Hi, we want to build our own six-axis robot arm, floor-standing, with a scanner head for laser welding. The customers are body-panel suppliers who run their own cells and pay for every repair and every lost shift. Whatever wears or gets hit has to come off without taking the arm apart. Plan on 200 a year.

The arm is rated for 60 kg at the flange and 2033 mm to the wrist centre. It has to work all round itself with no dead sector. No axis may be slower than 90°/s, and the three wrist axes need 220°/s. It should repeat within ±0.1 mm. If the controls fail at full speed, with the arm stretched out and 60 kg on it, the swing about the vertical must be caught mechanically. Arm, head and whatever it stands on have to stay under 900 kg for the customers' fork trucks. The cells are dusty and wet, so IP64. The tool face is ISO 9409-1-100-6-M8, because other tools will go on it too. We already have the cabinet: six servo drives on a 600 V DC bus, 15 kW together, and a 24 V brake supply.

The head takes a 6 kW fibre laser through the usual water-cooled plug and receiver; the light leaves the fibre at a numerical aperture of 0.1. With the arm still, it should cover an ellipse of 170 × 280 mm, with a spot no bigger than 3.5 times the fibre core. The cell supplies air at 6 bar and cooling water at 4 bar. Building arm and head should cost us no more than €70,000, without cabinet and laser. We're a machine-building shop: at this number we can't write off permanent moulds or press tools, and our deburring machine takes nothing over 300 mm, so longer edges are bench time.

The designer's answer:

**What the stretched arm asks for**

The worst static case is the arm level and straight. I put the shoulder 350 mm out from the vertical axis and make the link arm 850 mm long. The forearm is 820 mm with a 145 mm offset at the elbow, so 350 + 850 + √(820² + 145²) = 2033 mm. The flange lies 170 mm further on. From the shoulder, 60 kg then acts at 1.85 m: 589 N × 1.85 m = 1.09 kNm. The arm's own weight asks for more than that. With the head and 60 kg together I estimate 3.29 kNm at A2, still to be tested.

A 3000 rpm motor with 22 Nm at standstill and a ratio of 141 gives 22 × 141 × 0.85 = 2.6 kNm, which is too little. At 176 it gives 3.29 kNm and 3000 / 176 × 6 = 102°/s. So A2 gets 176, and A1 and A3 get 141, for 128°/s. All three use the same 3.8 kW motor, so the customer stocks one spare. A spring or gas counterbalance would relieve A2, but it is one more thing to wear out at the operator's cost. I leave it out, so stretched work at full load stays intermittent unless the buyer's answer calls for one.

At the flange, 0.1 mm is 0.1 / 1853, or 11 seconds of arc at the shoulder. That rules out ordinary planetary gearing. I buy cycloidal reducers whose own main bearings carry the next link.

**Where the weight goes**

Base and column are ductile iron: they don't load A2, and the column is a stiff seat for two motors. Link arm, forearm and the wrist's castings are A356, at 2.7 against 7.1 kg/dm³. In iron they would weigh 2.6 times as much, for which A2 has no torque left and the 900 kg limit hardly any room.

Two link plates would straddle the forearm. I use one hollow arm on one side, with 14 mm walls. The harness runs inside it, and the forearm comes off sideways. The price is twist, as the arm's middle lies about 240 mm beside the load. Fifteen M10 and six M12 screws join it to the A2 output. At about 43 and 62 kN each they hold 0.15 × (15 × 43 × 0.12 + 6 × 62 × 0.098) = 17 kNm by friction, against a peak of 8 kNm. Hardened washers protect the light alloy under their heads.

The wrist motors weigh 6.9 kg each. At the wrist they would load A3 with 20.6 kg × 9.81 × 0.82 m = 166 Nm. At the forearm's rear they help balance it instead. Three nested shafts carry the drives forward: tubes of 40/28 and 25/15 mm round a 12 mm shaft. At A6's peak the thin one carries 500 / 69 / 0.75 = 9.7 Nm, about 58 MPa on the 9.5 mm left under its key. Mitre gears and two toothed belts take A5 and A6 round the corners. Each 1.2 kW motor gives 4 Nm, so A4 and A5 have 4 × 89 × 0.75 = 267 Nm. Less some 10 Nm for the hand's own weight, that holds 60 kg up to 0.43 m from the A5 axis, or 0.26 m beyond the flange.

The wrist is what a crash damages, so it leaves as one sealed, oil-filled unit. Ten captive M6 screws hold it, reached one after another through a flute in the fork. Its shafts slide out of plug couplings.

**Stopping a turn of more than 360°**

A1 turns ±185°, so a fixed stop would get in its own way. I put a loose ring round the reducer. Buffers on the column push the ring by its nose until a steel dog meets a fixed segment. The stretched arm with 60 kg at 128°/s carries an estimated 1.64 kJ. A rubber block can't take that in the space, so I use crushable steel tubes with a stroke of 50 mm. If the controls fail, the drive may keep pushing at its 6500 Nm peak, which is 34.2 kN at 190 mm. Tubes of 60 kN would then need 1640 / (60 − 34.2) = 64 mm. Mine fold at 75 kN: 1640 / (75 − 34.2) = 40 mm, or 22 mm with the motor off. A struck tube is unscrewed and renewed.

The dog takes 75 × 190 / 166 = 86 kN. That bends it with 1.4 kNm, or 530 MPa, and its tempered 42CrMo4 bears 750. The ring's hole and its 18 mm band see over 400 MPa, where S355 yields at 345, so the ring is of 42CrMo4 too, which bears 650 at its thickness. The struck segment's four 12 mm dowels take 21.5 kN each, or 190 MPa, without counting on its screws. The dog leaves a dent of about 0.1 mm in it.

**The beam**

At an aperture of 0.1, a 150 mm collimator gives a 30 mm beam. A 450 mm f-theta lens images the fibre at 450 / 150 = 3 times its size. The mirrors swing ±6° and ±10°, and the beam turns through twice that, which covers 188 × 314 mm. The second mirror sits 44 mm after the first, where the beam has wandered 9 mm each way; 30 + 19 fits its 56 mm.

Laid in line with the body, collimator and fibre plug would stick out 407 mm sideways. A 45° mirror in a small cube stands them upright. Chiller water runs through the body, the cube and the fibre receiver. Seven 2 mm air jets keep spatter off the cover glass, which comes out with three screws. A monitor watches the glass and opens the laser's interlock.

**Made without moulds**

At 200 a year and €70,000, sand patterns are the only casting tools that pay. They ask for draft, core openings and 3 mm on the milled faces. Most optical pieces are milled or turned from 6061, since dowel holes and seals need machining anyway. Shafts are C45, with shaft steel where needles run on the 12 mm ones. The 25 mm wrist shaft needs a hardened track under its needle bearing. Flat covers and the box bracket are cut from sheet. The drum's jacket is three rolled shells and the skirt two halves, so they come off sideways with the column in place. They are too long for the deburring machine, and their edges are bench work, as on the floor plate, motor plate, drag ring and long castings. Motors, reducers, bearings, belts, mitre gears, lenses and scan motors are bought, mostly from catalogues.

**Cables and order of work**

A loop in the drum takes up A1. Two conduits then climb the column, pass through the link arm and end in plugs on the forearm, so half the harness can be changed alone. Fibre, air, water and head leads hang from overhead. No cable passes through the wrist.

The floor plate is anchored first, because the base covers its anchors. Base, A1 reducer and stops follow, then the column, A2, the link arm and the forearm built on the bench. The wrist is filled and tested before it is pushed on. The head's optics are closed up in a clean room. For mastering, a gauge on each axis finds a notch on the neighbouring link.

**Check**

The arm can't be released before A1's stop, the braking angles of A2 and A3, the belts with their bearings, and the overhead bundle have been tested, nor before the buyer has answered on repairs and stretched work and the open points below are settled.

- Reach: met, 2033 mm.
- 60 kg: met for intermittent work, with its centre up to 0.26 m beyond the flange. Stretched level with the head and 60 kg together, A2 has no continuous reserve. Question to the buyer: how long does a cycle hold the arm there? If that overheats the motor, A2 needs a counterbalance.
- Speed: met, with 102°/s the slowest main axis, against 90, and 245°/s the slowest wrist axis, against 220.
- All-round work: met by the arm, 370°. The conduit loop in the drum is to be tested at both ends of it. With the head on, it also depends on how the cell hangs the overhead bundle.
- Catching A1: not shown yet. By estimate it takes 40 mm of a 50 mm stroke if the drive keeps pushing at its 6500 Nm peak. A tube that folds 10% too softly would need 49 mm, so its force and the 1.64 kJ have to be tested; if they leave no margin, the tube needs more stroke. The ring's stress has to be worked out and the ring tested: the tube pushes 38 mm above the place where the dog meets the segment, and this tilts the ring with 75 × 0.038 = 2.9 kNm, on top of the stresses above. It may stay bent, and it lies under the column.
- Mass: met by estimate, 665 + 113 + 25 = 803 kg of 900.
- Power: the rated output just matches the cabinet, 3 × 3.8 + 3 × 1.2 = 15 kW, and all six brakes take 24 V. Motor losses and the peaks of several axes at once come on top, so the bus load over a cycle has to be worked out.
- Tool face: met, six M8 on a 100 mm circle, with a 63 mm bore and an 8 mm pin hole.
- Field and spot: met by geometry, 188 × 314 mm for 170 × 280, and 3.0 times the core for 3.5. Lens errors are to be tested.
- Laser and cooling: plug and receiver are made for 6 kW. Whether mirrors and lenses bear it, and whether 4 bar drive the planned 2 l/min of water through the head, isn't shown; heat and pressure drop have to be worked out.
- Repeatability and IP64: to be tested. Oil rooms and optical joints are closed with O-rings, shaft seals, cords, gaskets or glue.
- Repairs: met for wrist, motors, belts, buffers, harness and cover glass, none of which needs the arm taken apart. The forearm's belts come out once its motor plate is off; the arm is propped before A2's or A3's motor leaves with its brake. Missed for the main reducers, which carry the next link, and for A1's ring, dog and segments, which lie under the column. Question to the buyer: may the next link be lifted off for these? If not, another way to them has to be worked out; the model has none.
- €70,000: not costed; arm and head have to be priced at 200 a year before release. Sand patterns, shared motors and stock gears serve it.

Weak spots remain. The A2 and A3 stops take the drive's peak torque and the arm's weight, not a run at full speed, so the controller must end that. As it can fail, a separate safety monitor goes into the cabinet. It cuts the drives and drops the brakes when either axis nears its end too fast, or when the resolver data fail; the braking angles have to be measured before its limits can be set. After a hit on A3 its stop screws must be eased and retightened. A5's peak asks for up to 700 / 89 / 0.75 / 0.027 = 388 N between the spans of its wrist belt, so at 100 N a span one would run slack. The wrist belts are tensioned to 250 N, nearly two thirds of that; tooth jump has to be tested. So are the two motor belts in the forearm, of which the peaks of A4 and A5 ask up to 700 / 89 / 0.75 / 0.032 = 328 N. Each belt then pulls at its shafts with 500 N, and its tight span sees up to 250 + 388 / 2 = 444 N. Belts, motors and bearings have to be checked for that. The air jets could pass up to 1,800 l/min at full pressure, so a regulator for the cell's air line, which the model doesn't show, comes with the head and is set to 1 bar, where they pass some 520; whether that keeps the glass clean has to be tested. The overhead bundle will not follow the wrist through all of its ±350°. With the head on, the controller holds A4 and A6 to the turn that it bears; how far that is has to be tried out. If the fibre breaks all the same, a safety loop in its cable cuts the laser.

design.py (build123d, millimetres) builds the pieces and their assembly, and ends with product, the parts list, where each made piece names the folder of its shop programs. Its other words: bodies: what moves as one, the first standing still; joins: how the copies of a body hold; joints: a tree, each at 0 in the pose drawn; stops: copies that meet at the end of a range; couples: gears, screws, belts and cables; followers: pushed along until they touch; cables: drawn only; order: each copy with the way it comes from, and how far; show: about six seconds of the product at work; stands: false if it is held, hung or bolted down; mounted: what a wall, door or bench holds; pushed: stays until it is moved on; yearly: how many are made in a year; spec: the ratings, loads, sizes and flows of such a product; drives: what moves each axis; tools: tool points with their payload; tolerances: datums, sizes and fits that matter, by piece. Part 1 of 7:

FILE: design.py
"""Six-axis industrial robot for 60 kg at 2033 mm, with a scanner head for laser welding."""

import math
from functools import cache
from types import SimpleNamespace as Sizes

from build123d import *


# ---- Standards
PITCH = {3: 0.5, 4: 0.7, 5: 0.8, 6: 1, 8: 1.25, 10: 1.5, 12: 1.75, 16: 2, 20: 2.5}
CLEAR = {3: 3.4, 4: 4.5, 5: 5.5, 6: 6.6, 8: 9, 10: 11, 12: 13.5, 16: 17.5, 20: 22}
CAP_HEAD = {3: (5.5, 2.5), 4: (7, 3), 5: (8.5, 4), 6: (10, 5), 8: (13, 6), 10: (16, 8), 12: (18, 10)}  # ISO 4762: head, key
SUNK_HEAD = {3: (6.72, 2)}  # ISO 10642: head, key
HEX_HEAD = {16: (24, 10, 30), 20: (30, 12.5, 37)}  # ISO 4017: flats, height; ISO 7089: washer
WASHER_T = 3
NO_WASHER, SEALING_WASHER, KEEPER = Sizes(d=0, t=0), Sizes(d=9, bore=5.3, t=1), Sizes(d=20, bore=5.3, t=1.5)  # a bonded seal and a wide washer for M5
HARD_WASHERS = {8: Sizes(d=16, bore=8.4, t=1.6), 10: Sizes(d=20, bore=10.5, t=2), 12: Sizes(d=24, bore=13, t=2.5)}  # ISO 7089, 300 HV
KEY_FOR = {12: Sizes(w=4, h=4, long=16, sunk=2.5, hub=1.8), 15: Sizes(w=5, h=5, long=16, sunk=3, hub=2.3),  # DIN 6885-1 A, by the shaft's diameter
           25: Sizes(w=8, h=5, long=18, sunk=3.1, hub=2), 40: Sizes(w=12, h=6, long=18, sunk=3.9, hub=2.2)}  # DIN 6885-3 A, the low form, on the tubes
CIRCLIPS = {12: Sizes(t=1, groove=11.5, b=1.8, lug=3.3), 25: Sizes(t=1.2, groove=23.9, b=3, lug=4.4), 40: Sizes(t=1.75, groove=37.5, b=4.4, lug=6),  # DIN 471, on shafts
            28: Sizes(t=1.2, groove=29.4, b=-2.9, lug=-4.8), 62: Sizes(t=2, groove=65, b=-5.5, lug=-7.3)}  # DIN 472, in a bore
CLIP_PLAY, CLIP_END, GLAND_PITCH = 0.1, 3, 1.5  # of a circlip in its groove; shaft beyond the face that it holds; EN 60423
WIDE_WASHER, LUG = Sizes(d=17, t=3), Sizes(w=9.5, t=1.7, end=18, tube=5.5)  # DIN 6340 M6; ring terminal 6 mm2 for M5
GASKET, SQUEEZED, GROOVE_W = Sizes(t=1.5, fitted=1.2), 0.76, {1.5: 2, 2: 2.6, 3: 3.7}  # flat rubber; an O-ring's groove: its depth as a share of the cord, its width by the cord
CORD = 1.5  # of the seals between flat faces
SLIP, PLAY, SHELL_PLAY = 0.04, 0.16, 0.4  # off a spigot that meets a ground or standard face; off one between two made pieces; under a rolled shell
TIGHT, SEATED = 0.01, 0.05  # on a shaft (k5); off the light-alloy seat of an outer ring that turns under its load (R7, tight up to 80 C), while the others slide into H7
DRIVEN = 0.025  # off the hole that a hardened dowel is driven into (R7), so that blows don't shake it out
EASED = 0.02  # on the hole that a dowel slides into; reamers are stocked in hundredths
RACEWAY, CLOSE = -0.005, 0.02  # on a shaft that needles run on (h5); off a ground spigot (g6)
EDGE_BREAK = 0.3  # off cut edges that a hand meets
STOCK, RELIEF, PRINT = 3, 6, 50  # castings: machining allowance, depth of what stays as cast beside a seat, length of a core print
UP, DOWN = (Align.CENTER, Align.CENTER, Align.MIN), (Align.CENTER, Align.CENTER, Align.MAX)
HERE, FLIP = Location(), Rot(180, 0, 0)


def facing(origin, z, x=None):
    """A place at origin whose z axis points that way."""
    return Location(Plane(origin, x_dir=x or ((0, 1, 0) if z[1] == 0 else (0, 0, 1) if z[2] == 0 else (1, 0, 0)), z_dir=z))


def ahead(x, y=0):
    return facing((x, y, 0), (1, 0, 0))


def polar(r, angle):
    return r * math.cos(math.radians(angle)), r * math.sin(math.radians(angle))


def ring(d, count, z=0, start=0):
    return [Pos(*polar(d / 2, start + k * 360 / count), z) for k in range(count)]


def grid(xs, ys, z=0):
    return [Pos(x, y, z) for x in xs for y in ys]


def radial(r, angles, z):
    return [Rot(0, 0, a) * facing((r, 0, z), (1, 0, 0)) for a in angles]


def screws(frame, spots, m, length, grip, washer=NO_WASHER):
    """A set of like screws: their seats, thread, length, the thickness that they clamp, and their washers. All are grade 10.9, set with a sealing thread lock."""
    return Sizes(places=[frame * s for s in spots], m=m, length=length, grip=grip, washer=washer, depth=math.ceil(length - washer.t - grip + 1.5 * PITCH[m]))


def dowels(frame, spots, d, length, pressed=0, hard=False):
    """A set of like dowel pins: where they stand out of the piece that they are pressed into, by default half their length deep."""
    return Sizes(places=[frame * s for s in spots], d=d, length=length, pressed=pressed or length / 2, hard=hard)


# ---- Axes: lengths, limits, and the angles at which the robot stands
SHOULDER_OUT, SHOULDER_UP, LINK_L, ELBOW_UP, ARM_L, HAND_L = 350, 815, 850, 145, 820, 170
LIMITS = {"A1": (-185, 185), "A2": (-135, 35), "A3": (-120, 158), "A4": (-350, 350), "A5": (-119, 119), "A6": (-350, 350)}
POSE = {"A1": -55, "A2": -82, "A3": 109, "A4": 108, "A5": 60, "A6": -123}
PLATE = Sizes(d=680, t=40)  # centred on A1, and wide enough for the foot bolts

# Each link's frame; an axis counts clockwise about its frame's z (A4: x)
COLUMN = Pos(0, 0, PLATE.t)
BASE = COLUMN * Rot(0, 0, POSE["A1"])
SHOULDER = facing((0, -SHOULDER_OUT, SHOULDER_UP), (-1, 0, 0), (0, 0, 1))
LINK = COLUMN * SHOULDER * Rot(0, 0, -90 - POSE["A2"])
ARM = LINK * Pos(LINK_L, 0, 0) * Rot(0, 0, -POSE["A3"])
FORK = ARM * Pos(ARM_L, ELBOW_UP, 0) * Rot(-POSE["A4"], 0, 0)
SWING = FORK * Rot(0, 0, -POSE["A5"])
FLANGE = SWING * Pos(HAND_L, 0, 0) * Rot(0, 90, 0) * Rot(0, 0, -POSE["A6"])
HEAD = FLANGE * Rot(-90, 0, 0)

# ---- Reducers (z = 0 is the case's seat) and motors (z = 0 is the flange's face)
LARGE = Sizes(d=336, pcd=312, body=286, flange=24, spigot=28, h=104, out_d=264, out_h=150, rows=(120, 98), m=12)  # A1, A2
MEDIUM = Sizes(d=312, pcd=292, body=270, flange=20, spigot=28, h=76, out_d=246, out_h=125, rows=(110, 88), m=10)  # A3
WRIST = Sizes(d=170, pcd=154, body=136, spigot=6, h=58, grip=35, out_d=130, out_h=61, out_pcd=96, pilot=62, m=6, out_m=8)  # A4, A5
HAND = Sizes(d=140, pcd=126, body=110, spigot=5, h=48, out_d=104, out_h=51, out_pcd=78, pilot=50, m=5, out_m=6)  # A6
CYCLOID = Sizes(crank_r=58, crank_d=26, cam_d=40, throw=1.5, post_r=80, post_d=36, pins=40, disc_t=14, levels=(-2, 28), gear=(14, 26), sun_d=30, sleeve=46, bearings=(-22, 44), bearing_w=18)
BIG_MOTOR = Sizes(side=155, length=232, cap=32, flange=16, spigot=130, pcd=165, m=10, shaft=32, nose=58)
SMALL_MOTOR = Sizes(side=105, length=178, cap=26, flange=10, spigot=95, pcd=115, m=8, shaft=25, nose=3)
MOTOR_SPIGOT, MOTOR_BACK, OIL_GAP, HUB_GRIP, HUB_LAND, MOTOR_LAND, PINION_HOLE = 3.5, 58, 4, 36, 140, 236, 70
MOTOR_STEP = Sizes(d=BIG_MOTOR.spigot + 4, deep=1.5 * SQUEEZED)  # for the O-ring round a main motor's spigot
ECCENTRIC_SHORT = 11  # a wrist reducer's eccentric ends so far under its output face

# ---- Base: z = 0 is the mounting face
FOOT = Sizes(r=270, t=36, toe=322, toe_w=166, toe_t=22, bolt_r=296, bolt_gap=82, seat=20, relief=5, pin=20, corners=(-90, 30, 150), shelf=(150, 305), shelf_z=26)
PEDESTAL = Sizes(r=180, top_r=171, top=380, wall=22)
JACKET = Sizes(r=250, t=1.5, low=FOOT.t, top=360, screw_z=47, rim=58, notch=(27, 140), screws=(-158, -90, 8, 22, 55, 125, 188), seams=(15, 90, 195))
SKIRT = Sizes(r=263, t=1.5, low=328, top=492, screw_z=438, screws=(195, 315, 15, 135), seam=165, gauge_hole=22)
STRAP = Sizes(r=JACKET.r - JACKET.t, t=5, low=335, top=355, sweep=12)  # ties the jacket's shells at the top
SEAM_GAP = 0.2  # degrees
HALF_SHELL = 180 - SEAM_GAP
JACKET_SHELLS = [(start, (end - start) % 360 - SEAM_GAP) for start, end in zip(JACKET.seams, JACKET.seams[1:] + JACKET.seams[:1])]  # side, rear, front: each comes off sideways
JACKET_SEAT, SKIRT_SEAT = (2 * (shell.r - shell.t) - SHELL_PLAY for shell in (JACKET, SKIRT))
BRACKET = Sizes(y=254, t=5, w=280, top=255, foot=298)
BOX = Sizes(w=134, h=190, deep=80, wall=5, floor=13, x=71, z=155, outlet=-55, lid_t=5)
BOARD = Sizes(w=100, h=104, t=1.6, y=16, holes=(45, 47), standoff=10, inlet=-44)
RESOLVER_HEADERS = [(x, y) for x in (24, 0, -24) for y in (31, 44)]  # on the board, A1 to A6
CONDUITS = (Sizes(d=42, m=32, nut=40), Sizes(d=28, m=25, nut=27))  # motor leads, resolver leads; the threads of their fittings and of their plugs' nuts
LOOP_R = 214  # of the harness loop in the drum

# ---- Column, on the same datum
DECK = Sizes(r=316, z=500, t=11, step_r=288, collar=425, band=452, collar_r=251, seat=530, top=580, cable_y=228, cable_x=24, cable_d=44, pad=(156, 280, 548))
HUB_RIM = Sizes(z=485, d=294, step=6)  # it keeps the drag ring down, with 1 mm of float, and is stepped to pass the dog's head
DOME = Sizes(r=200, top=772, mouth=141, wall=14)
DRUM = Sizes(r=174, face=16, far=126, well=150, wall=16)  # the shoulder housing
LIFT_PAD = Sizes(x=-218, y=60, w=36, low=586, high=688, bolts=(606, 665))  # pads for the fork slots used in transport
A2_STOP = Sizes(angles=(55, 79), radii=(165, 216), face=(165, 208), high=120, root=70, draft=2.5)
A1_STOP = Sizes(angle=127.5, spread=105, half=37, radii=(144, 174), t=40, grip=25, ring_r=161, play=0.3, nose=(150, 200), nose_half=12, dowels=(-22.5, -7.5, 7.5, 22.5))
DOG = Sizes(r=166, d=30, tight=0.03, out=25, head=(36, 4))  # it takes 86 kN while a buffer folds
# Stretched out with 60 kg at full speed, A1 carries 1.64 kJ. A crush buffer folds at 75 kN and takes that in 22 of its 50 mm, or in 40 with the motor still at peak torque
CRUSH = Sizes(r=190, d=45, long=90, stroke=50, crown=40, angle=36, face=(156, 214), back=218, dowel=(10, 40), pad=(-33, 32, -77, 77))
CRUSH_FOOT = CRUSH.stroke / 2 - CRUSH.long  # so the buffer stands square to the drag ring's nose at half its stroke

# ---- Link arm: x along it, z out from the robot's middle plane
LINK_HUBS = (154, 144)
LINK_ROWS = [(170, 137), (320, 125), (480, 115), (620, 108), (715, 113)]  # x, half width
LINK_SIDE = [(180, 0), (260, 8), (345, 32)]  # z from the parting up, and how far the side has drawn in
LINK_BACK = [(-170, 208), (0, 288), (120, 320), (300, 337), (450, 340), (640, 333), (750, 320), (850, 294), (1010, 232)]  # x, z
LINK_BODY = Sizes(inner=140, hub_face=124, wall=14, pockets=(133, 123), pads=(215, 655))
A2_LUG = Sizes(spans=(((-141, -76), 190), ((-13, 7), 213)), t=18, holder=(-150, -104), holder_radii=(150, 202), holder_screws=(-114, -121, -132), holder_dowels=(-108.5, -126.5))
HEEL = Sizes(frame=Rot(0, 0, A2_LUG.holder[0]), inner=156, long=36)  # of the buffer holder: it bears on the lug's milled end, square to the buffer
A3_LUG = Sizes(x=(637, 718), w=56, face=134)
# The stops of A2 and A3 take the drive's peak torque and the arm's weight, 55 kN at the most, through a heel or hardened dowels; a struck buffer is renewed
BUFFER = Sizes(r=185, d=40, h=25, m=10, stud=12, block=(50, 52, 52), z=30, grip=42, screws=(14, 15), overrun=2)
BUFFER_REACH = BUFFER.block[1] / 2 + BUFFER.h

# ---- Forearm: x forward, y up, z toward the link arm. Rows: x, bottom, top, half width, corner radius
ARM_ROWS = [(-205, -166, 209, 70, 22), (-130, -171, 211, 75, 18), (-55, -175, 211, 78, 16), (20, -174, 211, 79, 16), (95, -147, 212, 79, 19), (165, -86, 214, 79, 26),
            (235, -24, 217, 80, 36), (300, 22, 222, 82, 50), (360, 48, 227, 84, 70), (421, 58, 232, 86, 85)]
ARM_BODY = Sizes(rear=-202, front=418, wall=9, seat=62, recess=330, cup=159, well=110, web=(-159, -141), mouth=130, pads=(-168, 205), pad_top=228, inlets=((278, 92), (226, 58)), inlet_seat=77)
MOTOR_PLATE_T, MOTOR_PITCH, MOTOR_SLIDE, BELT_PORT_M = 20, 125, 3, 32  # the A4 and A5 motors slide on the plate to tension their belts
ARM_HOOD = Sizes(x=-62, y=157, long=124, wide=72, high=84, seat=-74, window=44)
WINDOWS = Sizes(x=(-193, -150), ys=((-118, -42), (-8, 66)), rim=(8, 13), seat=-75, t=4, screws=((-186, -157), (-125, -25, 73)))  # a hand lays the motors' belts on through them
A3_STOP = Sizes(angles=(-9, 47), radii=(136, 160), face=(154, 200), t=40)
WEB_SEAT = Sizes(face=ARM_BODY.web[0] + STOCK, d=76, bearing=-151, boss=(74, -133))  # spot face under the A4 shaft's pulley, and where its bearing begins
CABLE_CLAMP = Sizes(spots=((180, 80), (60, 149)), angle=150, pad=-66, seat=-77, long=20, w=50, h=28, up=16, cables=((16, -13), (11, 11)))  # cables: diameter, place across

# ---- Wrist: origin where A4, A5 and A6 meet. Rows as for the forearm, with z as the height
HOUSING = Sizes(r=88, room=65, length=42, spigot=5, seal=(40, 52, 7))
FORK_HALF = 77
FORK_ROWS = [(x, low, high, FORK_HALF, corner) for x, low, high, corner in (
    (-302, -79, 79, 76), (-265, -80, 78, 74), (-228, -81, 77, 67), (-191, -84, 80, 56), (-154, -87, 95, 40), (-117, -88, 114, 24), (-80, -88, 120, 16))]
FORK_BODY = Sizes(flange=18, throat=-129, gap=(-70, 97), arch=28, top=115, bottom=-96, floor=-78, tip=80, room=64, mouth=116, cap_d=138, cap_t=8, cap_spigot=5.5, plug_seat=120, plug_t=5, keepers=64)
KEY_FLUTE = Sizes(angle=-27, w=9)  # along the fork's far side, on the circle of the wrist's mounting screws, for a straight key
SWING_BODY = Sizes(r=86, bottom=-66, foot_r=54, nose=16.5, seat=9, way=25, oil_way=(8, 31))
RETAINER = Sizes(d=106, bore=73, t=3, pcd=93)  # holds the trunnion bearing in the swing body
TOOL_FLANGE = Sizes(d=125, t=16, pcd=100, bore=63, bore_depth=6, pin=8)  # ISO 9409-1-100-6-M8
COVER = Sizes(radii=(57, 72), deep=34, wall=5, pocket=(40, 46))
A5_BUFFER = Sizes(span=(36, 54), heights=(21.3, 11.2), long=56, screws=(42, 22), plate=3)  # the A6 reducer's case meets its slope

# ---- Wrist transmission
SHAFT_4, SHAFT_5, SHAFT_6, STUB = (40, 28), (25, 15), (12, 0), (15, CLEAR[5])  # outside, bore
NEEDLE = Sizes(d=16, w=14, seat=18, deep=151, way=16.2)  # HK 1214 2RS; the rear one lies so deep in the A5 shaft that the A6 shaft can flex to its motor
TUBE_NEEDLE = Sizes(d=32, w=16, seat=17)  # HK 2516 2RS, between the wrist's A4 and A5 shafts
# Plug couplings, one inside the other: each is pressed `fast` onto its long shaft, and the wrist's shaft slides `free` into it, greased, with its key so far from its end; the keys enter one after another
MUFFS = {4: Sizes(d=50, bore=38, fast=40, free=48, key=28), 5: Sizes(d=35, bore=23, fast=30, free=40, key=26), 6: Sizes(d=20, bore=9, fast=22, free=22, key=11)}
BALANCE_FLATS = {4: Sizes(deep=3, long=116), 5: Sizes(deep=2, long=52)}  # between a coupling's seats, opposite its keyway, whose unbalance they cancel; ISO 21940 G16
MUFF_GAP, MUFF_TIGHT, END_FLOAT, THRUST_FLOAT = 3, 0.02, 0.5, 0.2
SEALS = Sizes(inner=(12, 16, 3), tube=(25, 33, 4), cross=(25, 35, 7), trunnion=(60, 72, 8))  # radial shaft seals: bore, outside, width
MITRE = Sizes(module=2, teeth=26, toe=0.73, front=21, back=46, screw=38, backlash=0.12)
BELT = Sizes(pitch=5, w=15, rear_teeth=40, wrist_teeth=34, pulley=19, land=0.57, back=1.17)  # HTD 5M, tensioned to 250 N a span
CROSS_5, CROSS_6 = -235, -165
CARTRIDGE = Sizes(d=60, flange_t=5, ears=36, ear_gap=20, w=68, seal_z=10, relief=(42, 1))  # the relief keeps the shoulder off the lower bearing's seal and inner ring
TENSIONER = Sizes(rollers=((-92, 21.3), (-58, 20.8)), throw=3, d=25, collar=5.5, h=22, sunk=4.5, foot=14, rim=2, pins=(5.5, 3.5), pin_hole=(3, 4))  # of A6's belt and of A5's
RING_AT = Sizes(main=-12, wrist=-2.6, cap=-2, plug=-11, cartridge=4, hub=150, output=6, fork=112)  # O-rings: z on their spigots; bore on a main output; over a wrist output's pilot; bore round the fork's screws
BEARINGS = {"6001": (12, 28, 8), "6005": (25, 47, 12), "6805": (25, 37, 7), "6908": (40, 62, 12), "6812": (60, 78, 10), "63004": (20, 42, 16)}  # all sealed on both sides
SHAFT_WAY, PULLEY_WAY, SOCKET_DEPTH, BELT_STEP = 40, 66, 30, 20

# ---- Scanner head: origin on the tool flange, x to the right, -y out of the flange, z up
BODY = Sizes(left=-53, right=80, front=-200, rear=-14, low=-65, top=123, sill=4, cover_t=4, bay=(-39, 66, 20, 107), bay_deep=112, chamber=(-33, 60, -184, -66), ceiling=-2, lead_way=25, pocket=54, low_pocket=46, floor_pocket=15)
BEAM = Sizes(x=16, y_in=-151, y_out=-107, z=-35, d=36, outlet=90)  # ways for a beam of 30: a numerical aperture of 0.1, collimated over 150
MIRRORS = (Sizes(w=50, h=34, swing=6), Sizes(w=56, h=56, swing=10))  # across and along their axes; they scan an ellipse of 190 x 320
MIRROR_T, MIRROR_CORNER, MIRROR_NECK = 4, 14, 10
HOOD = Sizes(knee=(163, 40), ridge=97, rear=-51, wall=5, front_wall=11, floor=7.5, lamps=(102, (57, 84)), posts=(-52, 30, 98))
FLOOR_T, SIDE_T, GALVO_D, GALVO_L, CARD_BASE = 19, 11, 40, 81, 10
HEAD_RINGS = Sizes(cube=63, collimator=59, tube=54, barrel=128, receiver=33)  # bores of the O-rings along the beam
WATER = Sizes(m=10, ys=(-32, -54), z=-12, x=40, cube_m=6, cube_x=14, cube_y=-18, cube_z=-34, hose=6)  # drilled galleries in the body and the cube
MONITOR = Sizes(x=(-66, -31), z=(-118, -74), t=12)  # watches the cover glass for spatter, through a light guide
PROBE = Sizes(angle=180, tilt=10, z=-63.3, reach=18, m=4, thread=7, tapped=9, way=2.2, tip=2, head=8)  # its end looks into the glass's ground rim, where the scattered light comes out
HEAD_SOCKETS = Sizes(y=-100, z=(94, 56, 32), m=16)
BARREL = Sizes(r=83, lower_r=77, step=44, h=66, lens=(120, 40), glass=(120, 4), gasket=(2, 1.6), clear=110, holder_t=4, airway=(62, 24))
CUBE = Sizes(x=-158, side=76, high=84, plate=11, bore=50, pcd=46, corner=31, side_z=24, tube=62, mirror=5, seat=49, dowel=(34, 15))
COLLIMATOR = Sizes(r=37, h=132, grooves=((0, 21), (30, 53), (62, 86)), waist=33, flats=66, flat_span=(86, 120), lens=(40, 8), mouth=24, cone=80, pcd=52, focus=150, pilot=(28, 3))
PORT = Sizes(d=42, h=23, bore=18, seat=28, spigot=10, neck=26, neck_span=(4, 16), head=38, window=(22, 2))
STRUT = Sizes(x=-79, t=8, w=12, top=-124, knee=-235, leg=82, angle=18, spread=64, guide=22)

# ---- Where the units sit
ELBOW = Pos(LINK_L, 0, 0)
GEAR_1 = BASE * Pos(0, 0, PEDESTAL.top)
GEAR_2 = COLUMN * SHOULDER * Pos(0, 0, DRUM.face)
GEAR_3 = ARM * Pos(0, 0, ARM_BODY.seat)
OUT_1, OUT_2, OUT_3 = COLUMN * Pos(0, 0, PEDESTAL.top), LINK * Pos(0, 0, DRUM.face) * Rot(0, 0, 180), LINK * ELBOW * Pos(0, 0, ARM_BODY.seat)
WRIST_SEAT = ARM_BODY.front + HOUSING.length
FORK_REAR = WRIST_SEAT + WRIST.out_h - ARM_L
SWING_TOP = FORK_BODY.gap[1] - WRIST.out_h
PLUG_FOOT = FORK_BODY.gap[1] - 4
PLUG_BEARING = PLUG_FOOT + BEARINGS["6001"][2]  # top of the bearing in the centring plug, which holds the A5 input shaft down
SWING_NOSE = HAND_L - TOOL_FLANGE.t - HAND.out_h
GEAR_4, OUT_4 = ARM * ahead(WRIST_SEAT, ELBOW_UP), FORK * ahead(WRIST_SEAT - ARM_L)
WRIST_FACE = GEAR_4 * Pos(0, 0, -HOUSING.length)  # here the wrist comes off as one sealed unit
GEAR_5, OUT_5 = SWING * Pos(0, 0, SWING_TOP), FORK * Pos(0, 0, SWING_TOP)
GEAR_6, OUT_6 = SWING * ahead(SWING_NOSE), FLANGE * Pos(0, 0, SWING_NOSE - HAND_L)
MOTOR_FACE = ARM_BODY.rear - MOTOR_PLATE_T
MOTOR_HEIGHTS = [ELBOW_UP - k * MOTOR_PITCH for k in (2, 1, 0)]
BIG_MOTORS = [COLUMN * Pos(0, 0, DECK.top) * Rot(0, 0, 90) * FLIP, GEAR_2 * Pos(0, 0, -MOTOR_BACK), GEAR_3 * Pos(0, 0, -MOTOR_BACK) * Rot(0, 0, 180)]
SMALL_MOTORS = [ARM * ahead(MOTOR_FACE, y) * Rot(0, 0, turn) for y, turn in zip(MOTOR_HEIGHTS, (-90, -90, 0))]
CARTRIDGES = [FORK * Pos(x, 0, FORK_BODY.floor) for x in (CROSS_5, CROSS_6, 0)]
BELT_COVER = FORK * Pos(0, 0, FORK_BODY.bottom - GASKET.fitted) * FLIP
TRUNNION_SEAL = SWING * Pos(0, 0, SWING_BODY.bottom + BEARINGS["6812"][2])
SWING_FOOT = SWING * Pos(0, 0, SWING_BODY.bottom) * FLIP
ECCENTRICS, ECCENTRIC_RISES = [FORK * Pos(0, 0, FORK_BODY.floor) * FLIP * Pos(*spot) for spot in TENSIONER.rollers], (0, BELT_STEP)
DECK_CLAMP = COLUMN * Pos(-282, 50, DECK.z + 14)
HOLDER = Sizes(up=50, lean=15, stud=12)
CONDUIT_HOLDERS = [[LINK * Pos(110, low, DRUM.face + LARGE.out_h + HUB_GRIP) * Rot(0, 0, 90), LINK * Pos(752, high, ARM_BODY.seat + MEDIUM.out_h + HUB_GRIP) * Rot(0, 0, -90)]
                   for low, high in ((-32, 26), (19, -25))]  # for each conduit, inside both hubs of the link arm
JUNCTION = COLUMN * Pos(0, DECK.cable_y, DECK.pad[2])
JUNCTION_HOOD = ARM * Pos(ARM_HOOD.x, ARM_HOOD.y, ARM_HOOD.seat) * FLIP
ARM_INLETS = [ARM * Pos(*spot, ARM_BODY.inlet_seat) for spot in ARM_BODY.inlets]  # here the harness parts, so that each half can be drawn in
WINDOW_COVER = ARM * Pos(0, 0, WINDOWS.seat - GASKET.fitted - WINDOWS.t)
BELT_PORT = ARM * Pos(-122, 152, 73)  # through it the shaft and the leads beside it are inspected
CABLE_CLAMPS = [ARM * Pos(*spot, CABLE_CLAMP.pad) * Rot(0, 0, CABLE_CLAMP.angle) for spot in CABLE_CLAMP.spots]  # the cables pass the A4 shaft taut between the two
BUFFER_HOLDER = LINK * Pos(0, 0, LINK_BODY.hub_face)
A2_BLOCK_ANGLE = sum(A2_LUG.spans[1][0]) / 2
BUFFER_BLOCKS = [LINK * Rot(0, 0, A2_BLOCK_ANGLE) * Pos(BUFFER.r, 0, LINK_BODY.hub_face) * FLIP, LINK * Pos(LINK_L - BUFFER.r, 0, A3_LUG.face) * FLIP,
                 COLUMN * Rot(0, 0, A1_STOP.angle + 180) * Pos(CRUSH.r, 0, DECK.z) * FLIP]  # of A2, A3 and A1
CRUSH_SEATS = [Pos(-CRUSH.r, 0) * Rot(0, 0, side * CRUSH.angle) * facing((CRUSH.r, side * CRUSH_FOOT, BUFFER.z), (0, side, 0)) for side in (-1, 1)]
SEGMENT_ANGLES = [A1_STOP.angle + a for a in (A1_STOP.spread, 180, -A1_STOP.spread)]  # the dog meets the first and the last; A1 is mastered on the middle one, which nothing strikes
A1_SEGMENTS = [GEAR_1 * Rot(0, 0, a) * Pos(0, 0, LARGE.flange) for a in SEGMENT_ANGLES]
DRAG_RING = GEAR_1 * Rot(0, 0, A1_STOP.angle) * Pos(0, 0, LARGE.flange + A1_STOP.t)
A5_BUFFERS = [FORK * ahead(FORK_BODY.throat + FORK_BODY.cap_t) * Rot(0, 0, a) for a in (0, 180)]
BLOCK_SIDES = [facing((0, side * BUFFER.block[1] / 2, BUFFER.z), (0, side, 0)) for side in (-1, 1)]
HOLDER_END = Rot(0, 0, A2_LUG.holder[0]) * facing((BUFFER.r, 0, -BUFFER.z), (0, -1, 0))
BUFFERS = [BUFFER_HOLDER * HOLDER_END, BUFFER_BLOCKS[0] * BLOCK_SIDES[0], *[BUFFER_BLOCKS[1] * side for side in BLOCK_SIDES]]
BOXES = [BASE * facing((x, BRACKET.y + BRACKET.t, BOX.z), (0, 1, 0), (-1, 0, 0)) for x in (-BOX.x, BOX.x)]  # motor box, data box
LIDS = [box * Pos(0, 0, BOX.deep + GASKET.fitted) for box in BOXES]
BOARD_SPOTS = grid((-BOARD.holes[0], BOARD.holes[0]), (-BOARD.holes[1], BOARD.holes[1]))
BOARD_PLACE = BOXES[1] * Pos(0, BOARD.y, BOX.floor + BOARD.standoff)

# Mastering: a dial gauge on an axis's cartridge finds the angle at which its pin is deepest in a V notch of the other link
MASTERING = {"A1": 0, "A2": -90, "A3": 0, "A4": 90, "A5": -30, "A6": 0}
GAUGE = Sizes(reach=24, long=85, gap=2, seat=20, a1=(SEGMENT_ANGLES[1], 436))  # from the seat to the pin's tip; A1's angle and height
NOTCH = Sizes(deep=2, run=6)
GAUGE_LUG = Sizes(w=26, a2=(67, 195), a3=(39, 185), a5=(-MASTERING["A5"], 91))  # angle and radius
SIGHT_MARK = (176, 118)  # radius and angle of a boss on the forearm, by which A3 is set near its notch
GAUGE_UP = GAUGE.reach + GAUGE.gap
GAUGE_BAR = Sizes(w=38, t=16, foot=17, end=9, screws=8, dowels=15)
BAR_4, BAR_6 = Sizes(x=-290, seat=74, top=HOUSING.r + GAUGE_UP, reach=80), Sizes(x=95, seat=72, top=88, reach=65)
GAUGE_BARS = [FORK * facing((BAR_4.x, BAR_4.seat, 0), (0, 1, 0), (-1, 0, 0)), SWING * Pos(BAR_6.x, 0, BAR_6.seat)]
BAR_SCREWS = [screws(bar, grid([0], (-GAUGE_BAR.screws, GAUGE_BAR.screws), 11), 4, 20, 11) for bar in GAUGE_BARS]
BAR_DOWELS = [dowels(bar * FLIP, grid([0], (-GAUGE_BAR.dowels, GAUGE_BAR.dowels)), 3, 8) for bar in GAUGE_BARS]


def on_face(angle, r, z):
    """A place whose y axis is a radius."""
    return Rot(0, 0, angle - 90) * Pos(0, r, z)


NOTCHES = [BASE * radial(A1_STOP.radii[1], [GAUGE.a1[0]], GAUGE.a1[1])[0], COLUMN * SHOULDER * on_face(*GAUGE_LUG.a2, A2_STOP.high), GEAR_3 * on_face(*GAUGE_LUG.a3, MEDIUM.flange + A3_STOP.t),
           ARM * ahead(ARM_L, ELBOW_UP) * radial(HOUSING.r, [-MASTERING["A4"]], BAR_4.x - BAR_4.reach)[0], SWING * on_face(0, GAUGE_LUG.a5[1], BAR_6.top),
           FLANGE * radial(TOOL_FLANGE.d / 2, [180], BAR_6.x + BAR_6.reach - HAND_L)[0]]
LINK_GAUGES = [(HERE, *GAUGE_LUG.a2, A2_STOP.high + GAUGE_UP), (ELBOW, *GAUGE_LUG.a3, ARM_BODY.seat + MEDIUM.flange + A3_STOP.t + GAUGE_UP)]  # hub, angle, radius, seat
GAUGES = screws(HERE, [COLUMN * radial(SKIRT_SEAT / 2, [GAUGE.a1[0]], GAUGE.a1[1])[0], *[LINK * hub * on_face(*spot) for hub, *spot in LINK_GAUGES],
                       GAUGE_BARS[0] * Pos(BAR_4.reach, 0, BAR_4.top - BAR_4.seat), FORK * on_face(*GAUGE_LUG.a5, BAR_6.top + GAUGE_UP),
                       GAUGE_BARS[1] * Pos(BAR_6.reach, 0, BAR_6.top - BAR_6.seat)], 8, 8, 0)
OIL_PORT = Sizes(m=10, pitch=1, seat=16, tapped=11, drilled=29, deep=42)
OIL_PLUGS = [BASE * radial(PEDESTAL.top_r + 1.05, [FOOT.corners[0]], PEDESTAL.top - LARGE.spigot - 1)[0],
             GEAR_2 * Pos(-102, 0, -MOTOR_BACK) * FLIP, GEAR_3 * Pos(0, -92, -MOTOR_BACK) * FLIP,
             OUT_2 * Pos(36, 0, LARGE.out_h + 21), OUT_3 * Pos(36, 0, MEDIUM.out_h + 21), COLUMN * Pos(-100, 0, DECK.top),
             *[GEAR_4 * p for p in radial(HOUSING.r - 3.5, (0, 180), -HOUSING.length / 2)], *[FORK * Pos(-200, 0) * p for p in radial(FORK_HALF - 3, (90, 270), 0)],
             *[SWING * p for p in radial(SWING_BODY.r - 3, (90, 270), 17)]]  # two for each gear room, to fill and to drain; A5 and A6 share the swing body's oil
A1_OIL_WAY = Sizes(place=facing((-61, 0, 528), (3, 0, -2)), d=6, long=46)  # from the hub's recess up to the filler

# ---- Screws of the arm
TOES = [Rot(0, 0, a) for a in FOOT.corners]
FOOT_BOLTS = screws(BASE, [t * p for t in TOES for p in grid([FOOT.bolt_r], (-FOOT.bolt_gap / 2, FOOT.bolt_gap / 2), FOOT.seat + WASHER_T)], 20, 55, FOOT.seat + WASHER_T)
JACKET_SCREWS = screws(BASE, radial(JACKET.r, JACKET.screws, JACKET.screw_z), 6, 12, JACKET.t)
STRAPS = [BASE * Rot(0, 0, a) for a in JACKET.seams]
STRAP_SCREWS = [screws(BASE, radial(JACKET.r, (start + STRAP.sweep / 4, start + sweep + SEAM_GAP - STRAP.sweep / 4), (STRAP.low + STRAP.top) / 2), 4, 6, JACKET.t) for start, sweep in JACKET_SHELLS]
SKIRT_SCREWS = screws(COLUMN, radial(SKIRT.r, SKIRT.screws, SKIRT.screw_z), 6, 10, SKIRT.t)
PAD_BOLTS = screws(COLUMN, [facing((LIFT_PAD.x - WASHER_T, y, z), (-1, 0, 0)) for y in (-LIFT_PAD.y, LIFT_PAD.y) for z in LIFT_PAD.bolts], 16, 20, WASHER_T)
A1_RING = [7.5 + 15 * k for k in range(24)]
UNDER_SEGMENTS = [a for a in A1_RING if any(abs((a - middle + 180) % 360 - 180) < A1_STOP.half for middle in SEGMENT_ANGLES)]
CASE_1 = screws(GEAR_1, [Pos(*polar(LARGE.pcd / 2, a), LARGE.flange) for a in A1_RING if a not in UNDER_SEGMENTS], LARGE.m, 45, LARGE.flange)
SEGMENT_SCREWS = screws(GEAR_1, [Pos(*polar(LARGE.pcd / 2, a), LARGE.flange + A1_STOP.grip) for a in UNDER_SEGMENTS], LARGE.m, 70, LARGE.flange + A1_STOP.grip)
CASE_2 = screws(GEAR_2, ring(LARGE.pcd, 24, LARGE.flange, 7.5), LARGE.m, 45, LARGE.flange)
A3_RING = ring(MEDIUM.pcd, 24, MEDIUM.flange, -3.5)
CASE_3 = screws(GEAR_3, A3_RING[4:], MEDIUM.m, 40, MEDIUM.flange)
STOP_SCREWS = screws(GEAR_3 * Pos(0, 0, A3_STOP.t), A3_RING[:4], MEDIUM.m, 80, MEDIUM.flange + A3_STOP.t)
MAIN_OUTPUTS = ((OUT_1, LARGE), (OUT_2, LARGE), (OUT_3, MEDIUM))
OUTER_ROWS = [screws(o, [p for a in (-24, -12, 0, 12, 24) for p in ring(2 * g.rows[0], 3, g.out_h + HUB_GRIP, a)], 10, 55, HUB_GRIP, NO_WASHER if o is OUT_1 else HARD_WASHERS[10])
              for o, g in MAIN_OUTPUTS]  # washers where they bear on light alloy
INNER_ROWS = [screws(o, [p for a in (-8, 8) for p in ring(2 * g.rows[1], 3, g.out_h + HUB_GRIP, a)], 12, 55, HUB_GRIP, NO_WASHER if o is OUT_1 else HARD_WASHERS[12]) for o, g in MAIN_OUTPUTS]
BIG_MOTOR_SCREWS = [screws(m * FLIP, ring(BIG_MOTOR.pcd, 4, BIG_MOTOR.flange, 45), BIG_MOTOR.m, 30, BIG_MOTOR.flange) for m in BIG_MOTORS]
GEAR_SCREWS = [screws(m, [Pos(0, 0, BIG_MOTOR.nose + 26)], 12, 45, 26) for m in BIG_MOTORS]  # into the shaft's centre thread, DIN 332 DS
SMALL_MOTOR_SCREWS = [screws(motor * FLIP, ring(SMALL_MOTOR.pcd, 4, SMALL_MOTOR.flange + washer, 45), m, length, SMALL_MOTOR.flange + washer)
                      for motor, (m, length, washer) in zip(SMALL_MOTORS, [(6, 25, WIDE_WASHER.t)] * 2 + [(SMALL_MOTOR.m, 25, 0)])]
PLATE_SPOTS = [(y, z) for y in (182, 84, -24, -136) for z in (-60, 60)]
PLATE_SCREWS = screws(ARM, [facing((MOTOR_FACE + 9, y, z), (-1, 0, 0)) for y, z in PLATE_SPOTS], 8, 25, MOTOR_PLATE_T - 9)
WRIST_RING = ring(WRIST.pcd, 12, WRIST.grip, 105)
UNIT_4 = screws(GEAR_4, WRIST_RING[::6], WRIST.m, 45, WRIST.grip)  # they keep the wrist closed while it is off the arm
# The wrist's mounting screws lie captive under the fork, with 20 mm of room to leave 13 mm of thread; A4 turns the fork's flute over each in turn
CASE_4 = screws(GEAR_4, [p for k, p in enumerate(WRIST_RING) if k % 6], WRIST.m, 90, WRIST.grip + HOUSING.length)
WRIST_DOWEL = dowels(GEAR_4, [Pos(0, WRIST.pcd / 2, -HOUSING.length) * FLIP], 6, 16)
CASE_5 = screws(GEAR_5, WRIST_RING, WRIST.m, 45, WRIST.grip)
CASE_6 = screws(GEAR_6, ring(HAND.pcd, 12, HAND.h - 8, 15), HAND.m, 50, HAND.h - 8)
HUB_4, HUB_5 = (screws(o, ring(WRIST.out_pcd, 10, WRIST.out_h + FORK_BODY.flange), WRIST.out_m, 30, FORK_BODY.flange, washer) for o, washer in ((OUT_4, HARD_WASHERS[8]), (OUT_5, NO_WASHER)))
KEEPER_SCREWS = screws(FORK * ahead(FORK_REAR + FORK_BODY.flange), ring(FORK_BODY.keepers, 2, 0, 90), 5, 12, 0, KEEPER)  # their washers hold the bearing that locates the A5 shaft
RETAINER_SCREWS = screws(SWING_FOOT, ring(RETAINER.pcd, 6, RETAINER.t, 30), 3, 10, RETAINER.t)
HUB_6 = screws(OUT_6, ring(HAND.out_pcd, 8, HAND.out_h + 9, 22.5), HAND.out_m, 20, 9)
CAP_SCREWS = screws(FORK * ahead(FORK_BODY.throat), ring(FORK_BODY.mouth + 12, 4, 3.5, 45), 4, 12, 3.5)
CARTRIDGE_SCREWS = [screws(c * FLIP, grid((-CARTRIDGE.ear_gap / 2, CARTRIDGE.ear_gap / 2), (-CARTRIDGE.ears, CARTRIDGE.ears), CARTRIDGE.flange_t), 5, 12, CARTRIDGE.flange_t) for c in CARTRIDGES]
COVER_SPOTS = grid([CROSS_5], (-51, 51)) + grid([-115], (-55, 55)) + grid([20], (-58, 58))
COVER_SCREWS = screws(BELT_COVER * Pos(0, 0, 8), COVER_SPOTS, 4, 16, 8 + GASKET.fitted)
TENSIONER_SCREWS = [screws(place, [Pos(-TENSIONER.throw, 0, grip)], 6, 25 + rise, grip) for place, rise in zip(ECCENTRICS, ECCENTRIC_RISES) for grip in [TENSIONER.h + rise - TENSIONER.sunk]]
BRACKET_SCREWS = screws(BASE, grid((-110, 0, 110), [BRACKET.foot - 16], FOOT.shelf_z + BRACKET.t), 8, 16, BRACKET.t)
BOX_SCREWS = [screws(box, grid((-30, 30), (-17, 76), BOX.floor - 1), 5, 20, BOX.floor - 1, SEALING_WASHER) for box in BOXES]  # from inside, so a box comes off by itself
BOX_CORNERS = grid((9 - BOX.w / 2, BOX.w / 2 - 9), (9 - BOX.h / 2, BOX.h / 2 - 9))
LID_SCREWS = [screws(lid * Pos(0, 0, BOX.lid_t), BOX_CORNERS, 5, 16, BOX.lid_t + GASKET.fitted) for lid in LIDS]
INLET_SCREWS = screws(LIDS[0], grid((-16, 16), (-65, 65), BOX.lid_t + 5), 4, 10, 5)  # heavy-duty connector, size 24 B
DATA_SCREWS = screws(LIDS[1], ring(28, 4, BOX.lid_t + 3, 45), 3, 6, 3)  # M23 flange socket
BOARD_POSTS = screws(BOARD_PLACE * Pos(0, 0, -BOARD.standoff), BOARD_SPOTS, 3, 6, 0)
BOARD_SCREWS = screws(BOARD_PLACE * Pos(0, 0, BOARD.t), BOARD_SPOTS, 3, 6, BOARD.t)
JUNCTION_SCREWS = screws(JUNCTION, grid((-66, 66), [14], 8), 6, 16, 8)
JUNCTION_HOOD_SCREWS = screws(JUNCTION_HOOD, grid([48], [0], 42) + grid([-48], (-24, 24), 42), 5, 50, 42)
WINDOW_SCREWS = screws(WINDOW_COVER, [p * FLIP for p in grid(*WINDOWS.screws)], 4, 10, WINDOWS.t + GASKET.fitted)
CLAMP_SCREWS = [screws(c * FLIP, [Pos(0, 0, grip)], 5, 20, grip, SEALING_WASHER) for c in CABLE_CLAMPS for grip in [CABLE_CLAMP.pad - CABLE_CLAMP.seat]]
HOLDER_SCREWS = screws(BUFFER_HOLDER, [Pos(*polar(170, a), -BUFFER.grip) * FLIP for a in A2_LUG.holder_screws], 10, 60, BUFFER.grip)
HOLDER_DOWELS = dowels(BUFFER_HOLDER, [Pos(*polar(172, a)) for a in A2_LUG.holder_dowels], 12, 32, hard=True)
BLOCK_SCREWS = [screws(b, grid(*[(-half, half) for half in BUFFER.screws], BUFFER.grip), 10, 60, BUFFER.grip) for b in BUFFER_BLOCKS]
BLOCK_DOWELS = [dowels(b * FLIP, spots, 16, 32, hard=True) for b, spots in zip(BUFFER_BLOCKS, ([HERE], [HERE], grid(CRUSH.dowel[:1], (-CRUSH.dowel[1], CRUSH.dowel[1]))))]
PIN_ROOM = 0.3  # round the stop segments' dowels in a reducer's flange, whose holes lie within 0.15 of their places; in a blow the dowels come up against them
SEGMENT_PINS = [Pos(*polar(LARGE.pcd / 2, a)) * FLIP for a in A1_STOP.dowels]
SEGMENT_DOWELS = [dowels(place, SEGMENT_PINS, 12, 40, hard=True) for place in A1_SEGMENTS[::2]]  # into the flange of the reducer's case
DATUM_DOWELS = dowels(A1_SEGMENTS[1], SEGMENT_PINS[::3], 12, 60, pressed=20, hard=True)  # through it, into the base frame
STOP_DOWELS = dowels(GEAR_3 * Rot(0, 0, 7.5), [p * FLIP for p in A3_RING[:3]], 10, 50, pressed=20, hard=True)  # through the case's flange, into the forearm
A5_BUFFER_SCREWS = [screws(b, grid([A5_BUFFER.screws[0]], (-A5_BUFFER.screws[1], A5_BUFFER.screws[1]), A5_BUFFER.plate), 4, 10, A5_BUFFER.plate) for b in A5_BUFFERS]
EARTHS = [BOXES[0] * Pos(40, -55, BOX.floor) * Rot(0, 0, 90), JUNCTION * Pos(66, 42) * Rot(0, 0, 90), LINK * Pos(78, -6.5, DRUM.face + LARGE.out_h + HUB_GRIP),
          ARM * facing((ARM_BODY.rear, 45, -41), (1, 0, 0))]  # ring terminals on base, column, link arm and forearm
EARTH_SCREWS = [screws(place, [Pos(0, 0, LUG.t)], 5, 8, LUG.t) for place in EARTHS]

# ---- Places and screws of the scanner head
CUBE_PLACE = HEAD * Pos(CUBE.x, BEAM.y_in, BEAM.z)
CUBE_TOP, CUBE_LEFT, CUBE_RIGHT = CUBE_PLACE * Pos(0, 0, CUBE.high / 2), CUBE_PLACE * facing((-CUBE.side / 2, 0, 0), (-1, 0, 0)), CUBE_PLACE * ahead(CUBE.side / 2)
ON_PLATE = Pos(0, 0, CUBE.plate)
FIBRE_PLACE = CUBE_TOP * ON_PLATE * Pos(0, 0, COLLIMATOR.h)
TUBE_L = BODY.left - CUBE.x - CUBE.side / 2 - CUBE.plate
BARREL_PLACE = HEAD * Pos(BEAM.x, BEAM.y_out, BODY.low - FLOOR_T)
FRONT_COVER = HEAD * facing((0, BODY.front + BODY.cover_t, 0), (0, -1, 0), (1, 0, 0))
BAY_BACK = FRONT_COVER * Pos(sum(BODY.bay[:2]) / 2, sum(BODY.bay[2:]) / 2, -BODY.bay_deep)
SIDE_PLATE = HEAD * facing((BODY.left - GASKET.fitted, 0, 0), (-1, 0, 0), (0, -1, 0))
HOOD_PLACE = HEAD * ahead(BODY.right)
GALVOS = [HEAD * Pos(BEAM.x, BEAM.y_in, BEAM.z) * Rot(0, 0, 45), HEAD * facing((BEAM.x, BEAM.y_out, BEAM.z), (1, 0, 0)) * Rot(0, 0, 135)]  # each mirror faces its frame's +y
GALVO_NOSES = [place * Pos(0, 0, mirror.h / 2 + MIRROR_NECK) for place, mirror in zip(GALVOS, MIRRORS)]
GALVO_GRUBS = [HEAD * facing((BEAM.x, BEAM.y_in - GALVO_D / 2, 11), (0, -1, 0)), HEAD * Pos(BODY.right - 10, BEAM.y_out, BEAM.z - GALVO_D / 2) * FLIP]
LAMPS = [HEAD * facing((HOOD.lamps[0], BODY.front + 1.5, z), (0, -1, 0)) for z in HOOD.lamps[1]]
HEAD_PLUGS = [SIDE_PLATE * Pos(-HEAD_SOCKETS.y, z, SIDE_T) for z in HEAD_SOCKETS.z]
STRUTS = [HEAD * Pos(0, BEAM.y_out + side * STRUT.spread, 0) for side in (-1, 1)]
STRUT_LEG = Pos(STRUT.x, 0, STRUT.knee) * Rot(0, -STRUT.angle, 0)
NOZZLE_PLACE = HEAD * Pos(0, BEAM.y_out, 0) * STRUT_LEG * Pos(0, 0, -STRUT.leg)
NOZZLE = Sizes(w=28, top=22, low=-10, gallery=(-15, -2), jets=7, jet_d=2)
AIR_INLETS = [NOZZLE_PLACE * Pos(NOZZLE.gallery[0], side * (STRUT.spread - 6), NOZZLE.top) for side in (-1, 1)]
GALLERY_PLUG = NOZZLE_PLACE * facing((NOZZLE.gallery[0], STRUT.spread + 10, NOZZLE.gallery[1]), (0, 1, 0))
VENT = BARREL_PLACE * radial(BARREL.r, [-25], -18)[0]
GLASS_PROBE = BARREL_PLACE * radial(BARREL.glass[0] / 2, [PROBE.angle], PROBE.z)[0] * Rot(-PROBE.tilt, 0, 0) * Pos(0, 0, PROBE.reach)
BODY_PORTS = [HEAD * facing((BODY.left, y, WATER.z), (-1, 0, 0)) for y in WATER.ys]
CUBE_PORTS = [CUBE_PLACE * facing((side * WATER.cube_x, CUBE.side / 2, WATER.cube_z), (0, 1, 0)) for side in (1, -1)]
BODY_PLUG, CUBE_PLUG = HEAD * facing((WATER.x, BODY.rear, WATER.z), (0, 1, 0)), CUBE_PLACE * facing((CUBE.side / 2, WATER.cube_y, WATER.cube_z), (1, 0, 0))
BODY_GALLERY = [(BODY_PORTS, WATER.x - BODY.left + 5), ([BODY_PLUG], BODY.rear - WATER.ys[1] + 5)]  # mouths, and how deep they are drilled
CUBE_GALLERY = [(CUBE_PORTS, CUBE.side / 2 - WATER.cube_y + 3), ([CUBE_PLUG], CUBE.side / 2 + WATER.cube_x + 3)]
THERMAL_SWITCH = CUBE_PLACE * facing((0, CUBE.side / 2, 0), (0, 1, 0))
BEAM_INLET, LEAD_WAY = facing((BODY.left, BEAM.y_in, BEAM.z), (-1, 0, 0)), facing((BODY.right, BEAM.y_out - 10, 60), (1, 0, 0))
ADAPTER_SCREWS = screws(FLANGE, ring(TOOL_FLANGE.pcd, 6, 5.5, 30), 8, 20, 5.5)
BODY_SCREWS = screws(BAY_BACK, grid((-38, 38), (-10, 24)), 8, 80, BODY.rear - BODY.front - BODY.cover_t - BODY.bay_deep)
CARD_SPOTS = grid((-22, 22), (-28, 28))
CARD_SCREWS = screws(BAY_BACK * Pos(0, 0, CARD_BASE + BOARD.t), CARD_SPOTS, 3, 20, CARD_BASE + BOARD.t)
FRONT_SCREWS = screws(FRONT_COVER, grid((-42, 67), [113], BODY.cover_t) + grid((-31, 59), [12], BODY.cover_t), 5, 12, BODY.cover_t + GASKET.fitted)
SIDE_SCREWS = screws(SIDE_PLATE, grid((28, 168), (12, 114), SIDE_T - 6), 4, 12, SIDE_T - 6 + GASKET.fitted)
HOOD_SCREWS = screws(HOOD_PLACE, grid([HOOD.rear - 12], HOOD.posts, 30), 5, 40, 30, washer=SEALING_WASHER)
HOOD_FOOT_SCREWS = screws(HEAD, [p * FLIP for p in grid([100], (-180, -140), BODY.low - 12)], 5, 20, 12)
FLOOR_SCREWS = screws(HEAD, [p * FLIP for p in grid((-42, 70), (-190, -24), BODY.low - 12)], 5, 20, 12)
BARREL_SCREWS = screws(BARREL_PLACE, [Pos(*polar(72, a), 12) for a in (-130, -50, 50, 130)], 5, 20, 12, washer=SEALING_WASHER)
GLASS_SCREWS = screws(BARREL_PLACE * Pos(0, 0, -BARREL.h) * FLIP, ring(138, 3, BARREL.holder_t, 45), 8, 16, BARREL.holder_t)
CUBE_TOP_SCREWS = screws(CUBE_TOP, grid((-CUBE.corner, CUBE.corner), (-CUBE.corner, CUBE.corner), CUBE.plate), 4, 20, CUBE.plate)
CUBE_TIE_SCREWS = screws(CUBE_LEFT, grid((-CUBE.corner, CUBE.corner), (-CUBE.side_z, CUBE.side_z), 5), 5, 90, 5 + CUBE.side)
COLLIMATOR_SCREWS = screws(CUBE_TOP * FLIP, ring(COLLIMATOR.pcd, 4, -5, 45), 4, 12, CUBE.plate - 5)
TUBE_SCREWS = screws(CUBE_RIGHT * FLIP, ring(CUBE.pcd, 4, -5, 45), 4, 70, CUBE.plate - 5 + TUBE_L)
FIBRE_SCREWS = screws(FIBRE_PLACE, ring(48, 4, 12, 45), 3, 16, 12)
GUIDE_SCREWS = [screws(s, [facing((STRUT.x + 9, y, BODY.low - FLOOR_T / 2), (-1, 0, 0)) for y in (-5, 5)], 4, 25, BODY.left - STRUT.x - 9) for s in STRUTS]
STRUT_SCREWS = [screws(s, [facing((STRUT.x - 9, 0, STRUT.top - down), (-1, 0, 0)) for down in (20, 36)], 4, 16, 9) for s in STRUTS]
NOZZLE_SCREWS = [screws(s * STRUT_LEG, [facing((STRUT.t, 0, up - STRUT.leg), (1, 0, 0)) for up in (7, 16)], 3, 12, STRUT.t) for s in STRUTS]
FLOOR_EDGE = HEAD * facing((0, BODY.front, 0), (0, -1, 0), (1, 0, 0))
EDGE_SCREWS = screws(FLOOR_EDGE, grid((-37, 74), [-70]) + grid((-22, 59, 149), [-75]), 3, 5, 0)  # they blank the threads for accessories
END_SCREW = screws(HEAD, [facing((HOOD.knee[0] + 3, -115, -77), (1, 0, 0))], 3, 5, 0)
FLOOR_PIN = dowels(HEAD, [Pos(HOOD.knee[0] - 3, -102, BODY.low - FLOOR_T) * FLIP], 3, 16)  # locates an accessory
HOSE_COUPLINGS = [HEAD * facing(spot, along) for spot, along in (((-374, -150, 282), (4, 0, -3)), ((-361, -156, 252), (1, 0, -1)))]  # where the head's water hoses part from the bundle
MONITOR_SCREWS = screws(FLOOR_EDGE, grid((-48, -36), [-79], MONITOR.t), 3, 16, MONITOR.t)
CUBE_FRONT = CUBE_PLACE * facing((0, -CUBE.side / 2, 0), (0, -1, 0), (1, 0, 0))

CUBE_FRONT_SCREWS = screws(CUBE_FRONT, grid([0], (-33, 33)), 4, 6, 0)  # they blank two of the threads for a sensor
HEAD_DOWELS = dowels(FLANGE, grid((-42, 68), [72], -BODY.rear), 8, 16)
TUBE_DOWELS = [dowels(end, ring(CUBE.pcd, 2), 3, 8) for end in (CUBE_RIGHT * ON_PLATE * FLIP, CUBE_RIGHT * ON_PLATE * Pos(0, 0, TUBE_L))]
CUBE_DOWELS = [dowels(face, [Pos(*CUBE.dowel), Rot(0, 0, 180) * Pos(*CUBE.dowel)], 3, 8) for face in (CUBE_TOP, CUBE_LEFT, CUBE_RIGHT)]
COLLIMATOR_DOWELS = dowels(CUBE_TOP * ON_PLATE, ring(COLLIMATOR.pcd, 2), 3, 8)


# ---- Features that many pieces share
def outline(points):
    """A sketch through (x, y) or (x, y, corner radius); a negative radius is a chamfer."""
    with BuildSketch() as sketch:
        Polygon(*[p[:2] for p in points], align=None)
        for x, y, radius in (p for p in points if len(p) == 3):
            (fillet if radius > 0 else chamfer)(sketch.vertices().sort_by_distance((x, y, 0))[0], abs(radius))
    return sketch.sketch


def turned(profile):
    """A solid of revolution about z through (r, z) or (r, z, corner radius)."""
    with BuildPart() as part:
        with BuildSketch(Plane.XZ):
            add(outline(profile))
        revolve(axis=Axis.Z)
    return part.part


def sleeve(d, bore, z0, z1):
    return turned([(bore / 2, z0), (d / 2, z0), (d / 2, z1), (bore / 2, z1)])


def block(x0, x1, y0, y1, z0, z1):
    return Solid.make_box(x1 - x0, y1 - y0, z1 - z0, Plane((x0, y0, z0)))


def sector(radii, angles, corner):
    with BuildSketch() as sketch:
        Polygon((0, 0), *[polar(3 * radii[1], a) for a in (angles[0], sum(angles) / 2, angles[1])], align=None)
        Circle(radii[1], mode=Mode.INTERSECT)
        Circle(radii[0], mode=Mode.SUBTRACT)
        fillet([sketch.vertices().sort_by_distance((*polar(radii[1], a), 0))[0] for a in angles], corner)
    return sketch.sketch


def cut(tool, *places):
    with Locations(*places or [HERE]):
        add(tool, mode=Mode.SUBTRACT)


def bore(place, d, depth, lead=1):
    """A seat below place, with its lead-in."""
    cut(turned([(0, 0), (d / 2 + lead, 0), (d / 2, -lead), (d / 2, -depth), (0, -depth)]), place)


def bearing_seat(name, tight=0):
    return BEARINGS[name][1] - tight, BEARINGS[name][2]


def main_motor_seat(place):
    cut(sleeve(MOTOR_STEP.d, 0, -MOTOR_STEP.deep, 0), place)
    bore(place * Pos(0, 0, -MOTOR_STEP.deep), BIG_MOTOR.spigot, MOTOR_SPIGOT + 1 - MOTOR_STEP.deep, 0.3)


def ring_groove(d, r, z, cord=1.5):
    """Part of a profile, upward: the groove for an O-ring on a spigot of radius r that goes into the bore d."""
    root, half = d / 2 - SQUEEZED * cord, GROOVE_W[cord] / 2
    return [(r, z - half), (root, z - half), (root, z + half), (r, z + half)]


def face_groove(bore_d, z, cord, *places):
    cut(sleeve(bore_d + cord + GROOVE_W[cord], bore_d + cord - GROOVE_W[cord], z - SQUEEZED * cord, z), *places)


def cord_groove(line, cord):
    """Under a flat face, along the edge of the sketch line."""
    wide, narrow = (line.wire().offset_2d(side * GROOVE_W[cord] / 2) for side in (1, -1))
    extrude(Face(wide, [narrow]), amount=-SQUEEZED * cord, dir=line.face().normal_at(), mode=Mode.SUBTRACT)


def rounded(x0, x1, y0, y1, corner):
    return outline([(x0, y0, corner), (x1, y0, corner), (x1, y1, corner), (x0, y1, corner)])


def seats(fixing, frame):
    return [frame.inverse() * p for p in fixing.places]
